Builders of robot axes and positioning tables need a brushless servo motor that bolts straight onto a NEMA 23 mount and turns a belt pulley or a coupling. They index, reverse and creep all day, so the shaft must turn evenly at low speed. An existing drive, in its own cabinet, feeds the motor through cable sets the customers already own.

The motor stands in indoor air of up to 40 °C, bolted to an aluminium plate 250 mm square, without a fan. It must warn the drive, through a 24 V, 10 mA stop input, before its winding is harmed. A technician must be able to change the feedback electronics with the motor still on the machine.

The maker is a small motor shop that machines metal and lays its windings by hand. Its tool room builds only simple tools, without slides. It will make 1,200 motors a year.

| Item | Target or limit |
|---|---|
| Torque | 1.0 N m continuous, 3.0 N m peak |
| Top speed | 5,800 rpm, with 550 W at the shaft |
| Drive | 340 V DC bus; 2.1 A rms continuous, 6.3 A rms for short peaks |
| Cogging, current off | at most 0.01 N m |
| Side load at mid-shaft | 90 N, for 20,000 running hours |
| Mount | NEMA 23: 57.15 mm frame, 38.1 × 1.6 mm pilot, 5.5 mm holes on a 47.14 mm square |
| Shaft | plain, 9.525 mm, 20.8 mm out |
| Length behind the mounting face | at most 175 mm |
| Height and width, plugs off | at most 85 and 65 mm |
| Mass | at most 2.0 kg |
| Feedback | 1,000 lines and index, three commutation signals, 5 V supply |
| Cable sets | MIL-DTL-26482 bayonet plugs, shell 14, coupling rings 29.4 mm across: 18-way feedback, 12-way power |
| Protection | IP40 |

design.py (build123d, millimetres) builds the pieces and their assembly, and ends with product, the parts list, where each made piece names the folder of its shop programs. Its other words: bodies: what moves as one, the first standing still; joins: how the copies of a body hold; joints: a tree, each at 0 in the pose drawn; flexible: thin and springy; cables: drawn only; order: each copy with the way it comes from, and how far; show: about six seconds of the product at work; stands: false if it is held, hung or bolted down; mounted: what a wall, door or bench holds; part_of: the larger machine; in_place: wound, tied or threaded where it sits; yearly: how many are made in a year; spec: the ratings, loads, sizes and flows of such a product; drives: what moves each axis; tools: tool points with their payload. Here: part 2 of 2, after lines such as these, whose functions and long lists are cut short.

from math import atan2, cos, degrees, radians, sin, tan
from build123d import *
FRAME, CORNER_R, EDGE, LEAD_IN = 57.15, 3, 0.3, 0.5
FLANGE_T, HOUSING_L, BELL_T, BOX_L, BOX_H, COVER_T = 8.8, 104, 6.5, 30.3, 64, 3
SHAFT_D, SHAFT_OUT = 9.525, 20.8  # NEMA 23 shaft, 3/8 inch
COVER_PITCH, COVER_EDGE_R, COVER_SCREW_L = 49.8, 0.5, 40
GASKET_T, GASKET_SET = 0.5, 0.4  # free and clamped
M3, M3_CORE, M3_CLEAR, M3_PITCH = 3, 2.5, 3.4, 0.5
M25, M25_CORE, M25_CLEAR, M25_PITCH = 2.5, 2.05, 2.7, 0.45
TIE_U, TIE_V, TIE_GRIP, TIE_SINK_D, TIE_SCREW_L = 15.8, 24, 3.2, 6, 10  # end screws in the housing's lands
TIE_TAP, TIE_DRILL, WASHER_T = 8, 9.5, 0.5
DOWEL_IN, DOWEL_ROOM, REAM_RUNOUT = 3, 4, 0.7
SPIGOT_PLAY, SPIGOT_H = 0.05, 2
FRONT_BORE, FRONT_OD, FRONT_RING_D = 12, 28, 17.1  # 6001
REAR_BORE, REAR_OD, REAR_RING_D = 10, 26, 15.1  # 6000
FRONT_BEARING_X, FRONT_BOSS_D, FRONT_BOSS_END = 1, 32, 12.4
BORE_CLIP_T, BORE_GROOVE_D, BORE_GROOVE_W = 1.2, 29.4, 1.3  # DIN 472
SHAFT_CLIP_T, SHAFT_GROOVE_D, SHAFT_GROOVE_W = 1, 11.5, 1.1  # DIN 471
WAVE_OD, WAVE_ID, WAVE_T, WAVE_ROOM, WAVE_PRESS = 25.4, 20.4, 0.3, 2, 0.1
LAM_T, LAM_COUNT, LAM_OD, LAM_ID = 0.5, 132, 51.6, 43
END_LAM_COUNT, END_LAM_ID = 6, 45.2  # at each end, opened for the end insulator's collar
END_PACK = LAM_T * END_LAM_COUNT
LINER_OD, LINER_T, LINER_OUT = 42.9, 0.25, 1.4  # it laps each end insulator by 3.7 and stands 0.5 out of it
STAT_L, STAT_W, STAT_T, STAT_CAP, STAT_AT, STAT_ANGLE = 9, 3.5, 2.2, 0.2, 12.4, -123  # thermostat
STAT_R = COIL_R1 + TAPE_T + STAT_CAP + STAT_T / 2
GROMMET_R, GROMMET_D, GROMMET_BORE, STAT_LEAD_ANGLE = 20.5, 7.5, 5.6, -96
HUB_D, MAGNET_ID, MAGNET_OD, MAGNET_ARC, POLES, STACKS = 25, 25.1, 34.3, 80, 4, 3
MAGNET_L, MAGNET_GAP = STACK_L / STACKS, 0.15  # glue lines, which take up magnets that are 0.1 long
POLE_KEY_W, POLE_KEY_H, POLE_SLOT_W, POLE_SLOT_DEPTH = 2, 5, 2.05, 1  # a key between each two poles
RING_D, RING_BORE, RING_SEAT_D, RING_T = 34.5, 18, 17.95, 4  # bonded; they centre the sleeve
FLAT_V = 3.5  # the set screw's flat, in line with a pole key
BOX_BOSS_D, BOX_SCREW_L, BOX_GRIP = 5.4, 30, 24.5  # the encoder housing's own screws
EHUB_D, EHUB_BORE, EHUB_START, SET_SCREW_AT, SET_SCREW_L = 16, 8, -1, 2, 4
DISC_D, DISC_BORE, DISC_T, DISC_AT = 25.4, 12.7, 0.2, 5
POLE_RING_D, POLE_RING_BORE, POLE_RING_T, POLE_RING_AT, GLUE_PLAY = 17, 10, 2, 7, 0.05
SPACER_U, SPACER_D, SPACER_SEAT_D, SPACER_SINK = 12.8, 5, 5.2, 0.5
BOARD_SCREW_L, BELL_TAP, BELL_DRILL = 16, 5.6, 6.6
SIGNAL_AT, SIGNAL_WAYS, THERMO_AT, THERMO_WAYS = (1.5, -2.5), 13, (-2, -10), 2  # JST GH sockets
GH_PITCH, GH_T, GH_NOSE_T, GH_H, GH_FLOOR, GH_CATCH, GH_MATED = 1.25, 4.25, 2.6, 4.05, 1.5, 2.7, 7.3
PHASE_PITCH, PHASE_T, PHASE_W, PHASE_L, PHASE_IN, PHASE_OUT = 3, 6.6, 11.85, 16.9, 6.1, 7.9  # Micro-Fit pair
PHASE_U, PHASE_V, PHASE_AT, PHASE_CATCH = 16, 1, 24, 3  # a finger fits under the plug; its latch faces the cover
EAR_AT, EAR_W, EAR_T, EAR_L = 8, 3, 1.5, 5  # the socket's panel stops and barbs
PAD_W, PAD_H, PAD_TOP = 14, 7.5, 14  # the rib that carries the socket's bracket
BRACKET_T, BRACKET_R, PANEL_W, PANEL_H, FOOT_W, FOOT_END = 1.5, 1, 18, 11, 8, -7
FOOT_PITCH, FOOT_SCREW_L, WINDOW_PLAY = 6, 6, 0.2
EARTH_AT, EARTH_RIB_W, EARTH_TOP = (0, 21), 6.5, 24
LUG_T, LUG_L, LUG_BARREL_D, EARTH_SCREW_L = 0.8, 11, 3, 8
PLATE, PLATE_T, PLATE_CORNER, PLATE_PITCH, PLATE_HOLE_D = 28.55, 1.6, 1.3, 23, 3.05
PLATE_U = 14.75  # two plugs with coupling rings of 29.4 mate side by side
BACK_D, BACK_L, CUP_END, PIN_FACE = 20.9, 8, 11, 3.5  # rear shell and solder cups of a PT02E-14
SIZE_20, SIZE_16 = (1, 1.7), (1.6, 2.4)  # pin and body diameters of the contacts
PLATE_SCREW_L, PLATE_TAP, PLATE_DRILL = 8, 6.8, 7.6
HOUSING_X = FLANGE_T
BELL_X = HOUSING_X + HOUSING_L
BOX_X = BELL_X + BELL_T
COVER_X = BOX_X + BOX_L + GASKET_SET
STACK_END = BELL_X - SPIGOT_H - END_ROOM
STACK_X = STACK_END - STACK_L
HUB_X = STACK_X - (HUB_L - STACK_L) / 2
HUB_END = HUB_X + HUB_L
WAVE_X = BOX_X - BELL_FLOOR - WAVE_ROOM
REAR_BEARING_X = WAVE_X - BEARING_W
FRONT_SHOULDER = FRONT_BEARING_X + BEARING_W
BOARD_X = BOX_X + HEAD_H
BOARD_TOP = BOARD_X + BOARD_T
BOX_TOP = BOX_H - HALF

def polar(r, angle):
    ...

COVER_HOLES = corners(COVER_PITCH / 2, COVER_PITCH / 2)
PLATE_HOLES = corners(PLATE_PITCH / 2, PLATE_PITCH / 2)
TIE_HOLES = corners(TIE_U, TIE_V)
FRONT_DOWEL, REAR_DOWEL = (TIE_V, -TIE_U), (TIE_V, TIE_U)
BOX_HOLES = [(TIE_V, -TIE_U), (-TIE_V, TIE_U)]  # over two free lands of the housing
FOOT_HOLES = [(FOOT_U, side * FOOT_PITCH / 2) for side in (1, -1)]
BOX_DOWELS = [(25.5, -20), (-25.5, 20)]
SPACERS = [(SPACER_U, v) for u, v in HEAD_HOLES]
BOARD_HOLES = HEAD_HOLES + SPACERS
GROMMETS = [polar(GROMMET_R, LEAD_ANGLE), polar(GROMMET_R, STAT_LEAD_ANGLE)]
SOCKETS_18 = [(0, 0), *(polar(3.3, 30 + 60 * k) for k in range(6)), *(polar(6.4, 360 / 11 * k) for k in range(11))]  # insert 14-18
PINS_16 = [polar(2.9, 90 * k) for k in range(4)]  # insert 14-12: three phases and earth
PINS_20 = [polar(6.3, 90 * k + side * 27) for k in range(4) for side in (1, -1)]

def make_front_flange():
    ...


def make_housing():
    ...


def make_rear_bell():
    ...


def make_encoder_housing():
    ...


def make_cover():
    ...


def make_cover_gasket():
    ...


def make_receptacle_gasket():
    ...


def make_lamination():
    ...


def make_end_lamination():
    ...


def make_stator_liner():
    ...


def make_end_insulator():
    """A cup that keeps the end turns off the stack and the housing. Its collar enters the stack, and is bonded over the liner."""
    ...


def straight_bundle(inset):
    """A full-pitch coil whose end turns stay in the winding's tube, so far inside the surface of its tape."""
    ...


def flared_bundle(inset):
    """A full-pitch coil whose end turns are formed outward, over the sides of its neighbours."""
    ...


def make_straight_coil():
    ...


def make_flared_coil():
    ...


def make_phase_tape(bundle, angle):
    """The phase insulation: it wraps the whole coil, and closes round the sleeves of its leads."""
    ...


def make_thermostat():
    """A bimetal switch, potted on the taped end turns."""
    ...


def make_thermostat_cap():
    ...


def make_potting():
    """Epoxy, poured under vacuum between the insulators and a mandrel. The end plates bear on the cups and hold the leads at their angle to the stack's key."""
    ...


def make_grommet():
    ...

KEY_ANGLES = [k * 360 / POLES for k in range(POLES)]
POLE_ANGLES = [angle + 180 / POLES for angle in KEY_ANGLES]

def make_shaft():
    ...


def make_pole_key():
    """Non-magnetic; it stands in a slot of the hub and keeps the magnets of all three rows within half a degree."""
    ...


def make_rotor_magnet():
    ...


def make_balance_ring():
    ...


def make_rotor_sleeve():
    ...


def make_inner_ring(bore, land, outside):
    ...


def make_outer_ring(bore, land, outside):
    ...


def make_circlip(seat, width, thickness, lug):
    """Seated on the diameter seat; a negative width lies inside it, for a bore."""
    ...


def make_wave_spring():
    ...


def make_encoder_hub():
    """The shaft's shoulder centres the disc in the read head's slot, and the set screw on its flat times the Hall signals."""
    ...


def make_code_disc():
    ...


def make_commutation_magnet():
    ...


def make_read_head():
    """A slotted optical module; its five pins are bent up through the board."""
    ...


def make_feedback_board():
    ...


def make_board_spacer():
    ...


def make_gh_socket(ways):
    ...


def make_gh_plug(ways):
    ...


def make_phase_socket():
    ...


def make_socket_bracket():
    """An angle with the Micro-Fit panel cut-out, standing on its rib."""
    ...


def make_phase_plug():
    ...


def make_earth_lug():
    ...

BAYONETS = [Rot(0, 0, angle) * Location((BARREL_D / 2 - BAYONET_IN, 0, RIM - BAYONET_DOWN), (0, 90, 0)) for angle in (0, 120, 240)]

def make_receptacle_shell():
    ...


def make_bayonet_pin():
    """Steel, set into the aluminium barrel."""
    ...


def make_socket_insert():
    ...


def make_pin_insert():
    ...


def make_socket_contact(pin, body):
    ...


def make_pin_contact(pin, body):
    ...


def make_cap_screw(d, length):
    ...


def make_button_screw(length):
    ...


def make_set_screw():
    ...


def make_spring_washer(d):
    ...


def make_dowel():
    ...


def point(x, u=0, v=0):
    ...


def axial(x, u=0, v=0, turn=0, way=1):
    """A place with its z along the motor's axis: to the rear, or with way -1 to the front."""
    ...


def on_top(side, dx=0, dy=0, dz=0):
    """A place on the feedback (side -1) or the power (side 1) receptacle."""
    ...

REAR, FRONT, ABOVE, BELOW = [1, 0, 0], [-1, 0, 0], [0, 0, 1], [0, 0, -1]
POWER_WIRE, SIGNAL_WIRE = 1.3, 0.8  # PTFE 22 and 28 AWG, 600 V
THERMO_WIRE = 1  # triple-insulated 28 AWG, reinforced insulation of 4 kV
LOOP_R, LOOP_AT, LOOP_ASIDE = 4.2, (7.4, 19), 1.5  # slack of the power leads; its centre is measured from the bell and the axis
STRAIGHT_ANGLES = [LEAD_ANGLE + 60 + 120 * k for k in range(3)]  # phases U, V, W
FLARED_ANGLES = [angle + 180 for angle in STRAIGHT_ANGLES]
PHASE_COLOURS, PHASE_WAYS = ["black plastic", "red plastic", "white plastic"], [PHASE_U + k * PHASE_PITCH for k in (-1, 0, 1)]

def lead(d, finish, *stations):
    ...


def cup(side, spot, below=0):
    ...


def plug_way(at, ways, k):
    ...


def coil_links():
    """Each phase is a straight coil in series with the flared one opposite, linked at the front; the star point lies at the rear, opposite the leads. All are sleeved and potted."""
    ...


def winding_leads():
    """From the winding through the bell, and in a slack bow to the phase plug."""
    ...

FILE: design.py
def lead_bend(centre, u, start, end):
    """Stations round that centre, from one angle to the other; at the top (90 degrees) they head forward."""
    steps = max(round((end - start) / 15), 1)
    angles = [start + (end - start) * k / steps for k in range(steps + 1)]
    return [(point(BOX_X + centre[0] + LOOP_R * cos(a), u, centre[1] + LOOP_R * sin(a)), [-sin(a), 0, cos(a)]) for a in map(radians, angles)]


def service_loop(spot, aside):
    """Forward, down and back, so far aside of the power receptacle's cup at that spot, and up into it."""
    u, last = PLATE_U + spot[1], (BOX_L / 2 + spot[0] - LOOP_R, BOX_TOP + GASKET_SET - CUP_END)
    rise = 270 + degrees(atan2(last[1] - LOOP_AT[1], last[0] - LOOP_AT[0]))
    return lead_bend(LOOP_AT, u + aside, 90, rise) + lead_bend(last, u, rise, 360)


def power_leads():
    """From the phase socket to the power receptacle. The loop lets the socket be wired at the opening, and then pushed up into its bracket."""
    leads, first = [], (PHASE_AT - LOOP_R, PHASE_V + PHASE_L)
    slope = (LOOP_AT[1] - first[1]) / (first[0] - LOOP_AT[0])
    for colour, way, pin, aside in zip(PHASE_COLOURS, PHASE_WAYS, (PINS_16[0], PINS_16[2], PINS_16[1]), (-LOOP_ASIDE, LOOP_ASIDE / 2, 0)):
        run = first[0] - BOX_L / 2 - pin[0] + 1
        between_cups = point(BOX_X + first[0] - run, way + 0.3, first[1] + LOOP_R + slope * run), [-1, 0, slope]
        leads.append(lead(POWER_WIRE, colour, *lead_bend(first, way, 0, 85), between_cups, *service_loop(pin, aside)))
    return leads


def earth_lead():
    """In a loop, so that it is the last lead of the receptacle to come taut."""
    u, v = EARTH_AT
    x, r, drift = BOX_X + EARTH_TOP + (LUG_T + LUG_BARREL_D) / 2, 4.8, 0.45
    turn = [(point(x - r + out, u + drift * (r - out), v - LUG_L - down), [-down, drift * down, -out]) for out, down in (polar(r, angle) for angle in range(0, 181, 15))]
    return lead(POWER_WIRE, "green plastic", *turn, (point(x - 2 * r - 1, u + 6, v - 4), [-1, 1, 3]), *service_loop(PINS_16[3], -LOOP_ASIDE))


def thermostat_leads():
    leads = []
    for k in range(THERMO_WAYS):
        start = Vector(STAT_R, STAT_L / 2).rotate(Axis.Z, STAT_ANGLE)
        hole = polar(GROMMET_R + 1.4, STAT_LEAD_ANGLE - 1.5 + 3 * k)
        u, v = plug_way(THERMO_AT, THERMO_WAYS, k)
        x = BOARD_TOP + GH_MATED
        leads.append(lead(THERMO_WIRE, "yellow plastic", (point(STACK_END + STAT_AT + (0.5 - k) * GH_PITCH, start.X, start.Y), [0, *polar(1, STAT_ANGLE + 110)]),
                          (point(BELL_X - SPIGOT_H + 1.4, *hole), REAR), (point(x, *hole), REAR),
                          (point(x + 6, u, (v + hole[1]) / 2), ABOVE), (point(x, u, v), FRONT)))
    return leads


def feedback_leads():
    """From the signal plug, away from the phases, to the solder cups of the feedback receptacle; the five cups at the way's flat stay empty."""
    colours = ["red", "black", "white", "yellow", "green", "blue", "orange", "brown", "grey", "grey", "grey", "yellow", "yellow"]
    cups = sorted(SOCKETS_18, key=lambda spot: spot[1])[-SIGNAL_WAYS:]
    leads = []
    for k, (colour, spot) in enumerate(zip(colours, cups)):
        u, v = plug_way(SIGNAL_AT, SIGNAL_WAYS, k)
        x = BOARD_TOP + GH_MATED
        leads.append(lead(SIGNAL_WIRE, f"{colour} plastic", (point(x, u, v), REAR), (point(x + 4, u - 3, v + 2.5), [0, -6, 5]),
                          (point(x + 3, u - 9, v + 8), [-1, -5, 6]), cup(-1, spot, 2), cup(-1, spot)))
    return leads


if __name__ == "__main__":
    lamination, insulator, straight_coil, flared_coil = make_lamination(), make_end_insulator(), make_straight_coil(), make_flared_coil()
    straight_tape, flared_tape = make_phase_tape(straight_bundle, STRAIGHT_ANGLES[0]), make_phase_tape(flared_bundle, FLARED_ANGLES[0])
    end_lamination, pole_key, bayonet_pin = make_end_lamination(), make_pole_key(), make_bayonet_pin()
    magnet, balance_ring, grommet, dowel = make_rotor_magnet(), make_balance_ring(), make_grommet(), make_dowel()
    shell, gasket = make_receptacle_shell(), make_receptacle_gasket()
    socket_20, pin_20, pin_16 = make_socket_contact(*SIZE_20), make_pin_contact(*SIZE_20), make_pin_contact(*SIZE_16)
    end_screw, board_screw, plate_screw = make_cap_screw(M3, TIE_SCREW_L), make_cap_screw(M25, BOARD_SCREW_L), make_cap_screw(M25, PLATE_SCREW_L)
    assembly = Compound(children=[
        axial(HOUSING_X) * make_housing(),  # Housing-1
        axial(0) * make_front_flange(),  # Front flange-1
        axial(BELL_X) * make_rear_bell(),  # Rear bell-1
        axial(BOX_X) * make_encoder_housing(),  # Encoder housing-1
        axial(COVER_X - GASKET_SET) * make_cover_gasket(),  # Cover gasket-1
        axial(COVER_X) * make_cover(),  # Cover-1
        *[axial(COVER_X + COVER_T, *spot) * make_button_screw(COVER_SCREW_L) for spot in COVER_HOLES],  # Cover screw
        *[axial(HOUSING_X - TIE_GRIP, *spot, way=-1) * end_screw for spot in TIE_HOLES],  # End screw
        *[axial(BELL_X + TIE_GRIP, *spot) * end_screw for spot in TIE_HOLES],  # End screw
        *[axial(BOX_X + BOX_GRIP, *spot) * make_cap_screw(M3, BOX_SCREW_L) for spot in BOX_HOLES],  # Box screw
        axial(HOUSING_X - DOWEL_IN, *FRONT_DOWEL) * dowel,  # Dowel-1
        axial(BELL_X + DOWEL_IN, *REAR_DOWEL, way=-1) * dowel,  # Dowel-2
        *[axial(BOX_X - DOWEL_IN, *spot) * dowel for spot in BOX_DOWELS],  # Dowel
        *[axial(STACK_X + END_PACK + k * LAM_T) * lamination for k in range(LAM_COUNT)],  # Lamination
        *[axial(x + k * LAM_T) * end_lamination for x in (STACK_X, STACK_END - END_PACK) for k in range(END_LAM_COUNT)],  # End lamination
        axial(STACK_X - LINER_OUT) * make_stator_liner(),  # Stator liner-1
        axial(STACK_X, way=-1) * insulator,  # End insulator-1
        axial(STACK_END) * insulator,  # End insulator-2
        *[axial(STACK_X, turn=angle) * straight_coil for angle in STRAIGHT_ANGLES],  # Straight stator coil
        *[axial(STACK_X, turn=angle) * flared_coil for angle in FLARED_ANGLES],  # Flared stator coil
        *[axial(STACK_X, turn=angle) * straight_tape for angle in STRAIGHT_ANGLES],  # Straight phase tape
        *[axial(STACK_X, turn=angle) * flared_tape for angle in FLARED_ANGLES],  # Flared phase tape
        axial(STACK_END + STAT_AT, turn=STAT_ANGLE) * make_thermostat(),  # Thermostat-1
        axial(STACK_END + STAT_AT, turn=STAT_ANGLE) * make_thermostat_cap(),  # Thermostat cap-1
        axial(STACK_X) * make_potting(),  # Potting-1
        *[axial(BOX_X, *spot) * grommet for spot in GROMMETS],  # Grommet
        axial(0) * make_shaft(),  # Shaft-1
        *[axial(STACK_X, *polar((HUB_D + POLE_KEY_H) / 2 - POLE_SLOT_DEPTH, angle), turn=angle) * pole_key for angle in KEY_ANGLES],  # Pole key
        *[axial(HUB_X + MAGNET_GAP + row * (MAGNET_L + MAGNET_GAP), turn=angle - MAGNET_ARC / 2) * magnet for row in range(STACKS) for angle in POLE_ANGLES],  # Rotor magnet
        axial(HUB_X - RING_T) * balance_ring,  # Balance ring-1
        axial(HUB_END) * balance_ring,  # Balance ring-2
        axial(STACK_X - RING_T / 2) * make_rotor_sleeve(),  # Rotor sleeve-1
        axial(FRONT_BEARING_X) * make_inner_ring(FRONT_BORE, FRONT_RING_D, FRONT_OD),  # Front bearing inner-1
        axial(FRONT_BEARING_X) * make_outer_ring(FRONT_BORE, FRONT_RING_D, FRONT_OD),  # Front bearing outer-1
        axial(REAR_BEARING_X) * make_inner_ring(REAR_BORE, REAR_RING_D, REAR_OD),  # Rear bearing inner-1
        axial(REAR_BEARING_X) * make_outer_ring(REAR_BORE, REAR_RING_D, REAR_OD),  # Rear bearing outer-1
        axial(FRONT_SHOULDER, turn=90) * make_circlip(BORE_GROOVE_D, -2.9, BORE_CLIP_T, 2),  # Bore circlip-1
        axial(FRONT_BEARING_X - SHAFT_CLIP_T, turn=90) * make_circlip(SHAFT_GROOVE_D, 1.8, SHAFT_CLIP_T, 1.3),  # Shaft circlip-1
        axial(WAVE_X - WAVE_PRESS) * make_wave_spring(),  # Wave spring-1
        axial(BOX_X) * make_encoder_hub(),  # Encoder hub-1
        Location(point(BOX_X + SET_SCREW_AT, 0, FLAT_V + SET_SCREW_L)) * make_set_screw(),  # Set screw-1
        axial(BOX_X + DISC_AT) * make_code_disc(),  # Code disc-1
        axial(BOX_X + POLE_RING_AT) * make_commutation_magnet(),  # Commutation magnet-1
        axial(BOX_X) * make_read_head(),  # Read head-1
        *[axial(BOX_X - SPACER_SINK, *spot) * make_board_spacer() for spot in SPACERS],  # Board spacer
        axial(BOARD_X) * make_feedback_board(),  # Feedback board-1
        *[axial(BOARD_TOP, *spot) * make_spring_washer(M25) for spot in BOARD_HOLES],  # Board washer
        *[axial(BOARD_TOP + WASHER_T, *spot) * board_screw for spot in BOARD_HOLES],  # Board screw
        axial(BOARD_TOP, *SIGNAL_AT) * make_gh_socket(SIGNAL_WAYS),  # Signal socket-1
        axial(BOARD_TOP, *SIGNAL_AT) * make_gh_plug(SIGNAL_WAYS),  # Signal plug-1
        axial(BOARD_TOP, *THERMO_AT) * make_gh_socket(THERMO_WAYS),  # Thermostat socket-1
        axial(BOARD_TOP, *THERMO_AT) * make_gh_plug(THERMO_WAYS),  # Thermostat plug-1
        axial(BOX_X + PAD_TOP) * make_socket_bracket(),  # Socket bracket-1
        *[axial(BOX_X + PAD_TOP + BRACKET_T, *spot) * make_cap_screw(M25, FOOT_SCREW_L) for spot in FOOT_HOLES],  # Bracket screw
        Location(point(BOX_X + PHASE_AT, PHASE_U, PHASE_V), (0, 0, 90)) * make_phase_socket(),  # Phase socket-1
        Location(point(BOX_X + PHASE_AT, PHASE_U, PHASE_V), (0, 0, 90)) * make_phase_plug(),  # Phase plug-1
        axial(BOX_X + EARTH_TOP, *EARTH_AT, turn=-90) * make_earth_lug(),  # Earth lug-1
        axial(BOX_X + EARTH_TOP + LUG_T, *EARTH_AT) * make_spring_washer(M3),  # Earth washer-1
        axial(BOX_X + EARTH_TOP + LUG_T + WASHER_T, *EARTH_AT) * make_cap_screw(M3, EARTH_SCREW_L),  # Earth screw-1
        *[on_top(side, dz=-GASKET_SET) * gasket for side in (-1, 1)],  # Receptacle gasket
        on_top(-1) * shell,  # Feedback receptacle-1
        *[on_top(-1) * place * bayonet_pin for place in BAYONETS],  # Feedback bayonet pin
        on_top(-1) * make_socket_insert(),  # Feedback insert-1
        *[on_top(-1, *spot) * socket_20 for spot in SOCKETS_18],  # Feedback contact
        on_top(1) * shell,  # Power receptacle-1
        *[on_top(1) * place * bayonet_pin for place in BAYONETS],  # Power bayonet pin
        on_top(1) * make_pin_insert(),  # Power insert-1
        *[on_top(1, *spot) * pin_16 for spot in PINS_16],  # Power contact
        *[on_top(1, *spot) * pin_20 for spot in PINS_20],  # Spare contact
        *[on_top(side, *spot, PLATE_T) * plate_screw for side in (-1, 1) for spot in PLATE_HOLES],  # Receptacle screw
    ])


def copies(name, last, first=1):
    return [f"{name}-{k}" for k in range(first, last + 1)]


def put(names, way, travel):
    return {"put": [names] if isinstance(names, str) else names, "from": way, "travel": travel}


FEEDBACK_UNIT = "connector receptacle PT02E-14-18S, MIL-DTL-26482, 7.5 A"
POWER_UNIT = "connector receptacle PT02E-14-12P, MIL-DTL-26482, 600 V 13 A"
# Only the wire is bought: the maker winds each coil on a former, tapes it, lays it in, forms and pots it. Drawn as solid bundles
COIL = {"bought": "enamelled magnet wire 0.425 mm, class H: motor winding coil of 85 turns", "material": "copper", "finish": "copper", "grams": 25}
TAPE = {"bought": "polyimide film tape 0.05 x 10, class H, 7 kV", "material": "polyimide", "finish": "#c9821e plastic", "grams": 0.9}
THERMOSTAT_UNIT = "miniature winding thermostat, normally closed, 125 C, 24 V 1 A, in a three-layer polyimide cap, reinforced insulation of 4 kV"
EARTH_UNIT = "sems socket cap screw M3 x 8 with captive spring washer"
BLACK = "#232226 paint"
LAMINATIONS, MAGNETS = copies("Lamination", LAM_COUNT), copies("Rotor magnet", POLES * STACKS)
END_LAMINATIONS, POLE_KEYS = copies("End lamination", 2 * END_LAM_COUNT), copies("Pole key", POLES)
STACK = END_LAMINATIONS[:END_LAM_COUNT] + LAMINATIONS + END_LAMINATIONS[END_LAM_COUNT:]
COILS = copies("Flared stator coil", 3) + copies("Straight stator coil", 3)
TAPES = copies("Flared phase tape", 3) + copies("Straight phase tape", 3)

product = {
    "name": "NEMA 23 slotless brushless servo motor",
    "yearly": 1200,
    "pieces": {
        "Housing": {"folder": "housing", "material": "aluminium 6063-T6", "finish": BLACK},
        "Front flange": {"folder": "front_flange", "material": "aluminium 6061-T6", "finish": BLACK},
        "Rear bell": {"folder": "rear_bell", "material": "aluminium 6061-T6", "finish": BLACK},
        "Encoder housing": {"folder": "encoder_housing", "material": "aluminium 6063-T6", "finish": "#2b282e paint"},
        "Cover": {"folder": "cover", "material": "aluminium 5052-H32", "finish": "#f2bd00 paint"},
        "Cover gasket": {"folder": "cover_gasket", "material": "rubber NBR", "finish": "black rubber"},
        "Receptacle gasket": {"folder": "receptacle_gasket", "material": "silicone", "finish": "#85756a rubber"},
        "Grommet": {"folder": "grommet", "material": "silicone", "finish": "black rubber"},
        "Lamination": {"folder": "lamination", "material": "electrical steel M400-50A", "finish": "steel"},
        "End lamination": {"folder": "end_lamination", "material": "electrical steel M400-50A", "finish": "steel"},
        "Stator liner": {"folder": "stator_liner", "material": "aramid paper", "finish": "#e8e2cc plastic"},
        "End insulator": {"folder": "end_insulator", "material": "PPS-GF40", "finish": "#b89b6a plastic"},
        "Shaft": {"folder": "shaft", "material": "stainless steel 420", "finish": "stainless steel"},  # magnetic: its hub is the rotor's back iron
        "Pole key": {"folder": "pole_key", "material": "stainless steel 316", "finish": "stainless steel"},
        "Balance ring": {"folder": "balance_ring", "material": "brass C360", "finish": "brass"},
        "Rotor sleeve": {"folder": "rotor_sleeve", "material": "stainless steel 304", "finish": "stainless steel"},
        "Encoder hub": {"folder": "encoder_hub", "material": "aluminium 6061-T6", "finish": "aluminium"},
        "Board spacer": {"folder": "board_spacer", "material": "brass C360", "finish": "brass"},
        "Feedback board": {"folder": "feedback_board", "material": "FR4", "finish": "green plastic"},
        "Socket bracket": {"folder": "socket_bracket", "material": "aluminium 5052-H32", "finish": "aluminium"},
        "Straight stator coil": COIL,
        "Flared stator coil": COIL,
        "Straight phase tape": TAPE,
        "Flared phase tape": TAPE,
        "Potting": {"bought": "epoxy potting resin, heat-conducting, class H, 18 kV/mm", "material": "epoxy resin", "finish": "#5a2a22 plastic", "grams": 35},  # with what soaks into the coils
        "Rotor magnet": {"bought": "NdFeB N40SH arc magnet 34.3 x 25.1 x 24, 80 degrees, magnetised parallel, ground to 0.05", "material": "NdFeB", "finish": "nickel", "grams": 17},  # six north and six south outward, in turn
        "Thermostat": {"bought": THERMOSTAT_UNIT, "finish": "white plastic", "grams": 0.5},
        "Thermostat cap": {"bought": THERMOSTAT_UNIT, "material": "polyimide", "finish": "#c9821e plastic", "grams": 0.05},
        # Both bearings are 2RZ C3, with light seals and grease for heat
        "Front bearing inner": {"bought": "BEARING 6001"},
        "Front bearing outer": {"bought": "BEARING 6001"},
        "Rear bearing inner": {"bought": "BEARING 6000"},
        "Rear bearing outer": {"bought": "BEARING 6000"},
        "Bore circlip": {"bought": "circlip DIN 472 28 x 1.2", "material": "spring steel", "finish": "blackened steel", "grams": 2, "flexible": True},
        "Shaft circlip": {"bought": "circlip DIN 471 12 x 1", "material": "spring steel", "finish": "blackened steel", "grams": 0.5, "flexible": True},
        "Wave spring": {"bought": "bearing preload wave washer 25.4 x 20.4 x 0.3, free height 3, 40 N at 2", "material": "spring steel", "finish": "blackened steel", "grams": 0.4, "flexible": True},
        "Code disc": {"bought": "metal code disc 25.4 x 12.7, 1000 lines and index", "material": "stainless steel", "finish": "stainless steel", "grams": 0.6},
        "Commutation magnet": {"bought": "bonded NdFeB ring magnet 17 x 10 x 2, four poles on its face", "material": "NdFeB", "finish": "dark grey plastic", "grams": 1.8},
        "Read head": {"bought": "optical encoder module AEDT-9140, 1000 lines and index, for 115 C, 5 V 57 mA", "finish": "black plastic", "grams": 4},
        "Signal socket": {"bought": "JST GH connector header BM13B-GHS-TBT", "finish": "white plastic", "grams": 0.4},
        "Signal plug": {"bought": "JST GH connector plug GHR-13V-S", "finish": "white plastic", "grams": 0.3},
        "Thermostat socket": {"bought": "JST GH connector header BM02B-GHS-TBT", "finish": "white plastic", "grams": 0.1},
        "Thermostat plug": {"bought": "JST GH connector plug GHR-02V-S", "finish": "white plastic", "grams": 0.1},
        "Phase socket": {"bought": "Micro-Fit 3.0 connector 43640-0300 with panel ears, 3 ways, 600 V 8.5 A", "finish": "black plastic", "grams": 1.2},
        "Phase plug": {"bought": "Micro-Fit 3.0 connector 43645-0300, 3 ways, 600 V 8.5 A", "finish": "black plastic", "grams": 0.8},
        "Earth lug": {"bought": "serrated ring terminal M3, 22 AWG", "material": "copper", "finish": "tin", "grams": 0.5},
        "Feedback receptacle": {"bought": FEEDBACK_UNIT, "material": "aluminium", "finish": "nickel", "grams": 8},
        "Feedback bayonet pin": {"bought": FEEDBACK_UNIT, "material": "stainless steel", "finish": "blackened steel", "grams": 0.05},
        "Feedback insert": {"bought": FEEDBACK_UNIT, "finish": "#38343a plastic", "grams": 4},
        "Feedback contact": {"bought": FEEDBACK_UNIT, "material": "brass", "finish": "gold", "grams": 0.3},
        "Power receptacle": {"bought": POWER_UNIT, "material": "aluminium", "finish": "nickel", "grams": 8},
        "Power bayonet pin": {"bought": POWER_UNIT, "material": "stainless steel", "finish": "blackened steel", "grams": 0.05},
        "Power insert": {"bought": POWER_UNIT, "finish": "#38343a plastic", "grams": 2},
        "Power contact": {"bought": POWER_UNIT, "material": "brass", "finish": "gold", "grams": 0.55},
        "Spare contact": {"bought": POWER_UNIT, "material": "brass", "finish": "gold", "grams": 0.25},
        # Cover, end, box, bracket, receptacle and set screws carry a thread-locking patch
        "Cover screw": {"bought": "extra-long button head socket screw M3 x 40, class 10.9", "material": "steel", "finish": "blackened steel", "grams": 2.4,
                        "threads": [{"male": True, "d": M3, "pitch": M3_PITCH, "from": [0, 0, 0], "to": [0, 0, -COVER_SCREW_L]}]},
        "End screw": {"bought": "ISO4762 M3x10", "finish": "blackened steel"},
        "Box screw": {"bought": "ISO4762 M3x30"},
        "Bracket screw": {"bought": "ISO4762 M2.5x6"},
        "Receptacle screw": {"bought": "ISO4762 M2.5x8", "finish": "blackened steel"},
        "Board screw": {"bought": "ISO4762 M2.5x16"},
        "Board washer": {"bought": "DIN137 M2.5"},
        "Earth screw": {"bought": EARTH_UNIT, "material": "steel", "finish": "zinc steel", "grams": 0.9,
                        "threads": [{"male": True, "d": M3, "pitch": M3_PITCH, "from": [0, 0, -WASHER_T], "to": [0, 0, -EARTH_SCREW_L]}]},
        "Earth washer": {"bought": EARTH_UNIT, "material": "spring steel", "finish": "zinc steel", "grams": 0.1},
        "Set screw": {"bought": "ISO4026 M3x4"},
        "Dowel": {"bought": "half-length grooved pin DIN 1474 2 x 6", "material": "steel", "finish": "steel", "grams": 0.15},
    },
    "bodies": {
        "frame": ["Housing-1"],
        "rotor": ["Shaft-1", *MAGNETS, *POLE_KEYS, "Balance ring-1", "Balance ring-2", "Rotor sleeve-1", "Front bearing inner-1", "Rear bearing inner-1",
                  "Shaft circlip-1", "Encoder hub-1", "Set screw-1", "Code disc-1", "Commutation magnet-1"],
    },
    "joins": [
        *[[name, "Housing-1", "glue"] for name in STACK[END_LAM_COUNT:]],  # bonded to each other, and as one stack into the hot housing
        *[[name, behind, "glue"] for name, behind in zip(STACK[:END_LAM_COUNT], STACK[1:])],
        ["Stator liner-1", LAMINATIONS[0], "glue"], ["Stator liner-1", LAMINATIONS[-1], "glue"],  # bonded along the whole stack
        ["End insulator-1", STACK[0], "glue"], ["End insulator-2", STACK[-1], "glue"],
        *[[name, "Stator liner-1", "glue"] for name in copies("End insulator", 2) + TAPES],
        *[[coil, tape, "glue"] for coil, tape in zip(COILS, TAPES)],
        *[["Potting-1", name, "glue"] for name in (*TAPES, *copies("End insulator", 2), "Stator liner-1", "Thermostat cap-1")],
        *[[name, "Shaft-1", "glue"] for name in MAGNETS + POLE_KEYS],
        *[["Rotor sleeve-1", name, "glue"] for name in MAGNETS],
        ["Balance ring-1", "Shaft-1", "glue"], ["Balance ring-2", "Shaft-1", "glue"],
        ["Front bearing inner-1", "Shaft-1", "press"], ["Rear bearing inner-1", "Shaft-1", "press"],
        ["Bore circlip-1", "Front flange-1", "snap"], ["Shaft circlip-1", "Shaft-1", "snap"],
        ["Dowel-1", "Front flange-1", "press"], *[[name, "Rear bell-1", "press"] for name in copies("Dowel", 4, 2)],
        *[[name, "Rear bell-1", "snap"] for name in copies("Grommet", 2)],
        ["Code disc-1", "Encoder hub-1", "glue"], ["Commutation magnet-1", "Encoder hub-1", "glue"],
        *[[name, "Feedback board-1", "solder"] for name in ("Read head-1", "Signal socket-1", "Thermostat socket-1")],
        ["Signal plug-1", "Signal socket-1", "snap"], ["Thermostat plug-1", "Thermostat socket-1", "snap"],
        ["Phase socket-1", "Socket bracket-1", "snap"], ["Phase plug-1", "Phase socket-1", "snap"],
    ],
    "joints": [{"name": "shaft", "type": "hinge", "on": "frame", "moves": "rotor", "at": point(0), "axis": REAR}],
    "drives": [{"joint": "shaft", "by": ["Straight stator coil-1", "Rotor magnet-1"], "rated": 1.0, "peak": 3.0, "speed": 5800 * 6, "brake": False}],
    "tools": [{"on": "Shaft-1", "at": point(-SHAFT_OUT / 2), "payload_kg": 9}],
    # The drive, with its fuses and stop circuit, stands in a cabinet of its own.
    # 340 V bus, 2.1 A rms (6.3 A peak) at most, from the drive's bridge: power contacts J, K, L - phase connector - windings U, V, W in star; 22 AWG.
    # Earth: power contact M - lug on the encoder housing; 22 AWG. Bare faces, screwed metal to metal, carry it on to the receptacles, cover, bell, housing and flange.
    # Each wired solder cup has a shrink sleeve
    # 5 V, 0.25 A, from the drive: feedback receptacle - signal plug 1, 2 - read head, line driver and Hall latches; 28 AWG.
    # Encoder A, B, index: read head - line driver - signal plug 3 to 8. Hall 1 to 3: signal plug 9 to 11.
    # Thermostat, 24 V 10 mA loop of the drive's fault input, parted from the winding by its cap and leads: thermostat plug - board - signal plug 12, 13.
    "cables": [*winding_leads(), *power_leads(), earth_lead(), *coil_links(), *thermostat_leads(), *feedback_leads()],
    "order": [
        {"put": ["Housing-1"]},
        {"group": "stator", "steps": [
            {"put": [STACK[0]]},
            *[put(name, REAR, 2) for name in STACK[1:]],
            put("Stator liner-1", REAR, 80), put("End insulator-1", FRONT, 6), put("End insulator-2", REAR, 6),
            *[{"put": [name], "in_place": "wound"} for taped_coil in zip(COILS, TAPES) for name in taped_coil],
            put(["Thermostat-1", "Thermostat cap-1"], REAR, 8),
            {"put": ["Potting-1"], "in_place": "poured"}]},  # cured, drawn off the mandrel and flash-tested
        put("@stator", REAR, 110),  # key in its way, home on the shoulder
        {"group": "rotor", "steps": [
            {"put": ["Shaft-1"]},
            put("Balance ring-1", FRONT, 50), put("Balance ring-2", REAR, 40),
            *[put(name, [0, *polar(1, angle)], 10) for name, angle in zip(POLE_KEYS + MAGNETS, KEY_ANGLES + POLE_ANGLES * STACKS)],
            put("Rotor sleeve-1", REAR, 110),
            put(["Rear bearing inner-1", "Rear bearing outer-1"], REAR, 25)]},
        {"group": "front", "steps": [
            {"put": ["Front flange-1"]},
            put("Dowel-1", REAR, 8), put(["Front bearing inner-1", "Front bearing outer-1"], REAR, 15), put("Bore circlip-1", REAR, 6),
            put("@rotor", REAR, 40), put("Shaft circlip-1", FRONT, 25)]},
        put("@front", FRONT, 125),
        put(copies("End screw", 4), FRONT, 20),
        {"group": "bell", "steps": [
            {"put": ["Rear bell-1"]},
            put("Dowel-2", FRONT, 10), put(copies("Dowel", 4, 3), REAR, 6), put(copies("Grommet", 2), REAR, 12), put("Wave spring-1", FRONT, 14)]},
        put("@bell", REAR, 25),
        put(copies("End screw", 8, 5), REAR, 20),
        # The ring magnet is bonded in a jig, with a change of its poles at the set screw
        {"group": "code wheel", "steps": [{"put": ["Encoder hub-1"]}, put("Code disc-1", REAR, 6), put("Commutation magnet-1", REAR, 4)]},
        put("@code wheel", REAR, 12), put("Set screw-1", ABOVE, 30),  # home on the shoulder and tight before the read head comes

        put(copies("Board spacer", 2), REAR, 12),
        {"group": "board", "steps": [{"put": ["Feedback board-1"]}, put(["Signal socket-1", "Thermostat socket-1"], REAR, 5), put("Read head-1", FRONT, 6)]},
        {"put": ["@board"], "path": [[0, -5, 0], [15, 0, 0]]},
        put(copies("Board washer", 4), REAR, 5), put(copies("Board screw", 4), REAR, 20),
        put("Thermostat plug-1", REAR, 8),  # the crimped leads pass the grommets first, and are then latched into their plugs
        {"group": "box", "steps": [
            {"put": ["Encoder housing-1"]},
            put("Receptacle gasket-1", ABOVE, 5), put("Receptacle gasket-2", ABOVE, 5),
            put(["Feedback receptacle-1", "Feedback insert-1", *copies("Feedback bayonet pin", 3), *copies("Feedback contact", len(SOCKETS_18))], ABOVE, 15),
            put(["Power receptacle-1", "Power insert-1", *copies("Power bayonet pin", 3), *copies("Power contact", len(PINS_16)), *copies("Spare contact", len(PINS_20))], ABOVE, 15),
            put(copies("Receptacle screw", 8), ABOVE, 22),
            put("Earth lug-1", REAR, 8), put(["Earth screw-1", "Earth washer-1"], REAR, 16),
            put("Socket bracket-1", REAR, 20), put(copies("Bracket screw", 2), REAR, 25),
            {"put": ["Phase socket-1"], "path": [[0, 0, EAR_AT - PHASE_L - 1], [12, 0, 0]]}]},  # its crimped leads are drawn through the window first
        put("@box", REAR, 25),
        put(copies("Box screw", 2), REAR, 40), put("Signal plug-1", REAR, 20),
        {"put": ["Phase plug-1"], "path": [[0, 0, -PHASE_IN - EDGE], [10, 0, 0]]},
        put("Cover gasket-1", REAR, 5), put("Cover-1", REAR, 5), put(copies("Cover screw", 4), REAR, 45),
    ],
    "show": [{"move": {"shaft": 90}, "seconds": 0.8}, {"move": {"shaft": 180}, "seconds": 0.8}, {"move": {"shaft": -180}, "seconds": 1.4},
             {"move": {"shaft": 1080}, "seconds": 3, "steady": True}],
    "stands": False,
    "mounted": ["Front flange-1"],
    "part_of": "servo axis of a robot or positioning table",
    "spec": {
        "grams": 1770,
        "volts": 340, "watts": 550,  # the DC bus, and the shaft power of 0.9 N m at full speed
        "ip": 40,  # no shaft seal; the shells meet metal to metal
        "mates": [["Front flange-1", "NEMA 23"]],
        "loads": [{"on": "Shaft-1", "newtons": 90, "way": BELOW, "at": point(-SHAFT_OUT / 2)}, {"joint": "shaft", "newton_metres": 3.0}],
    },
}
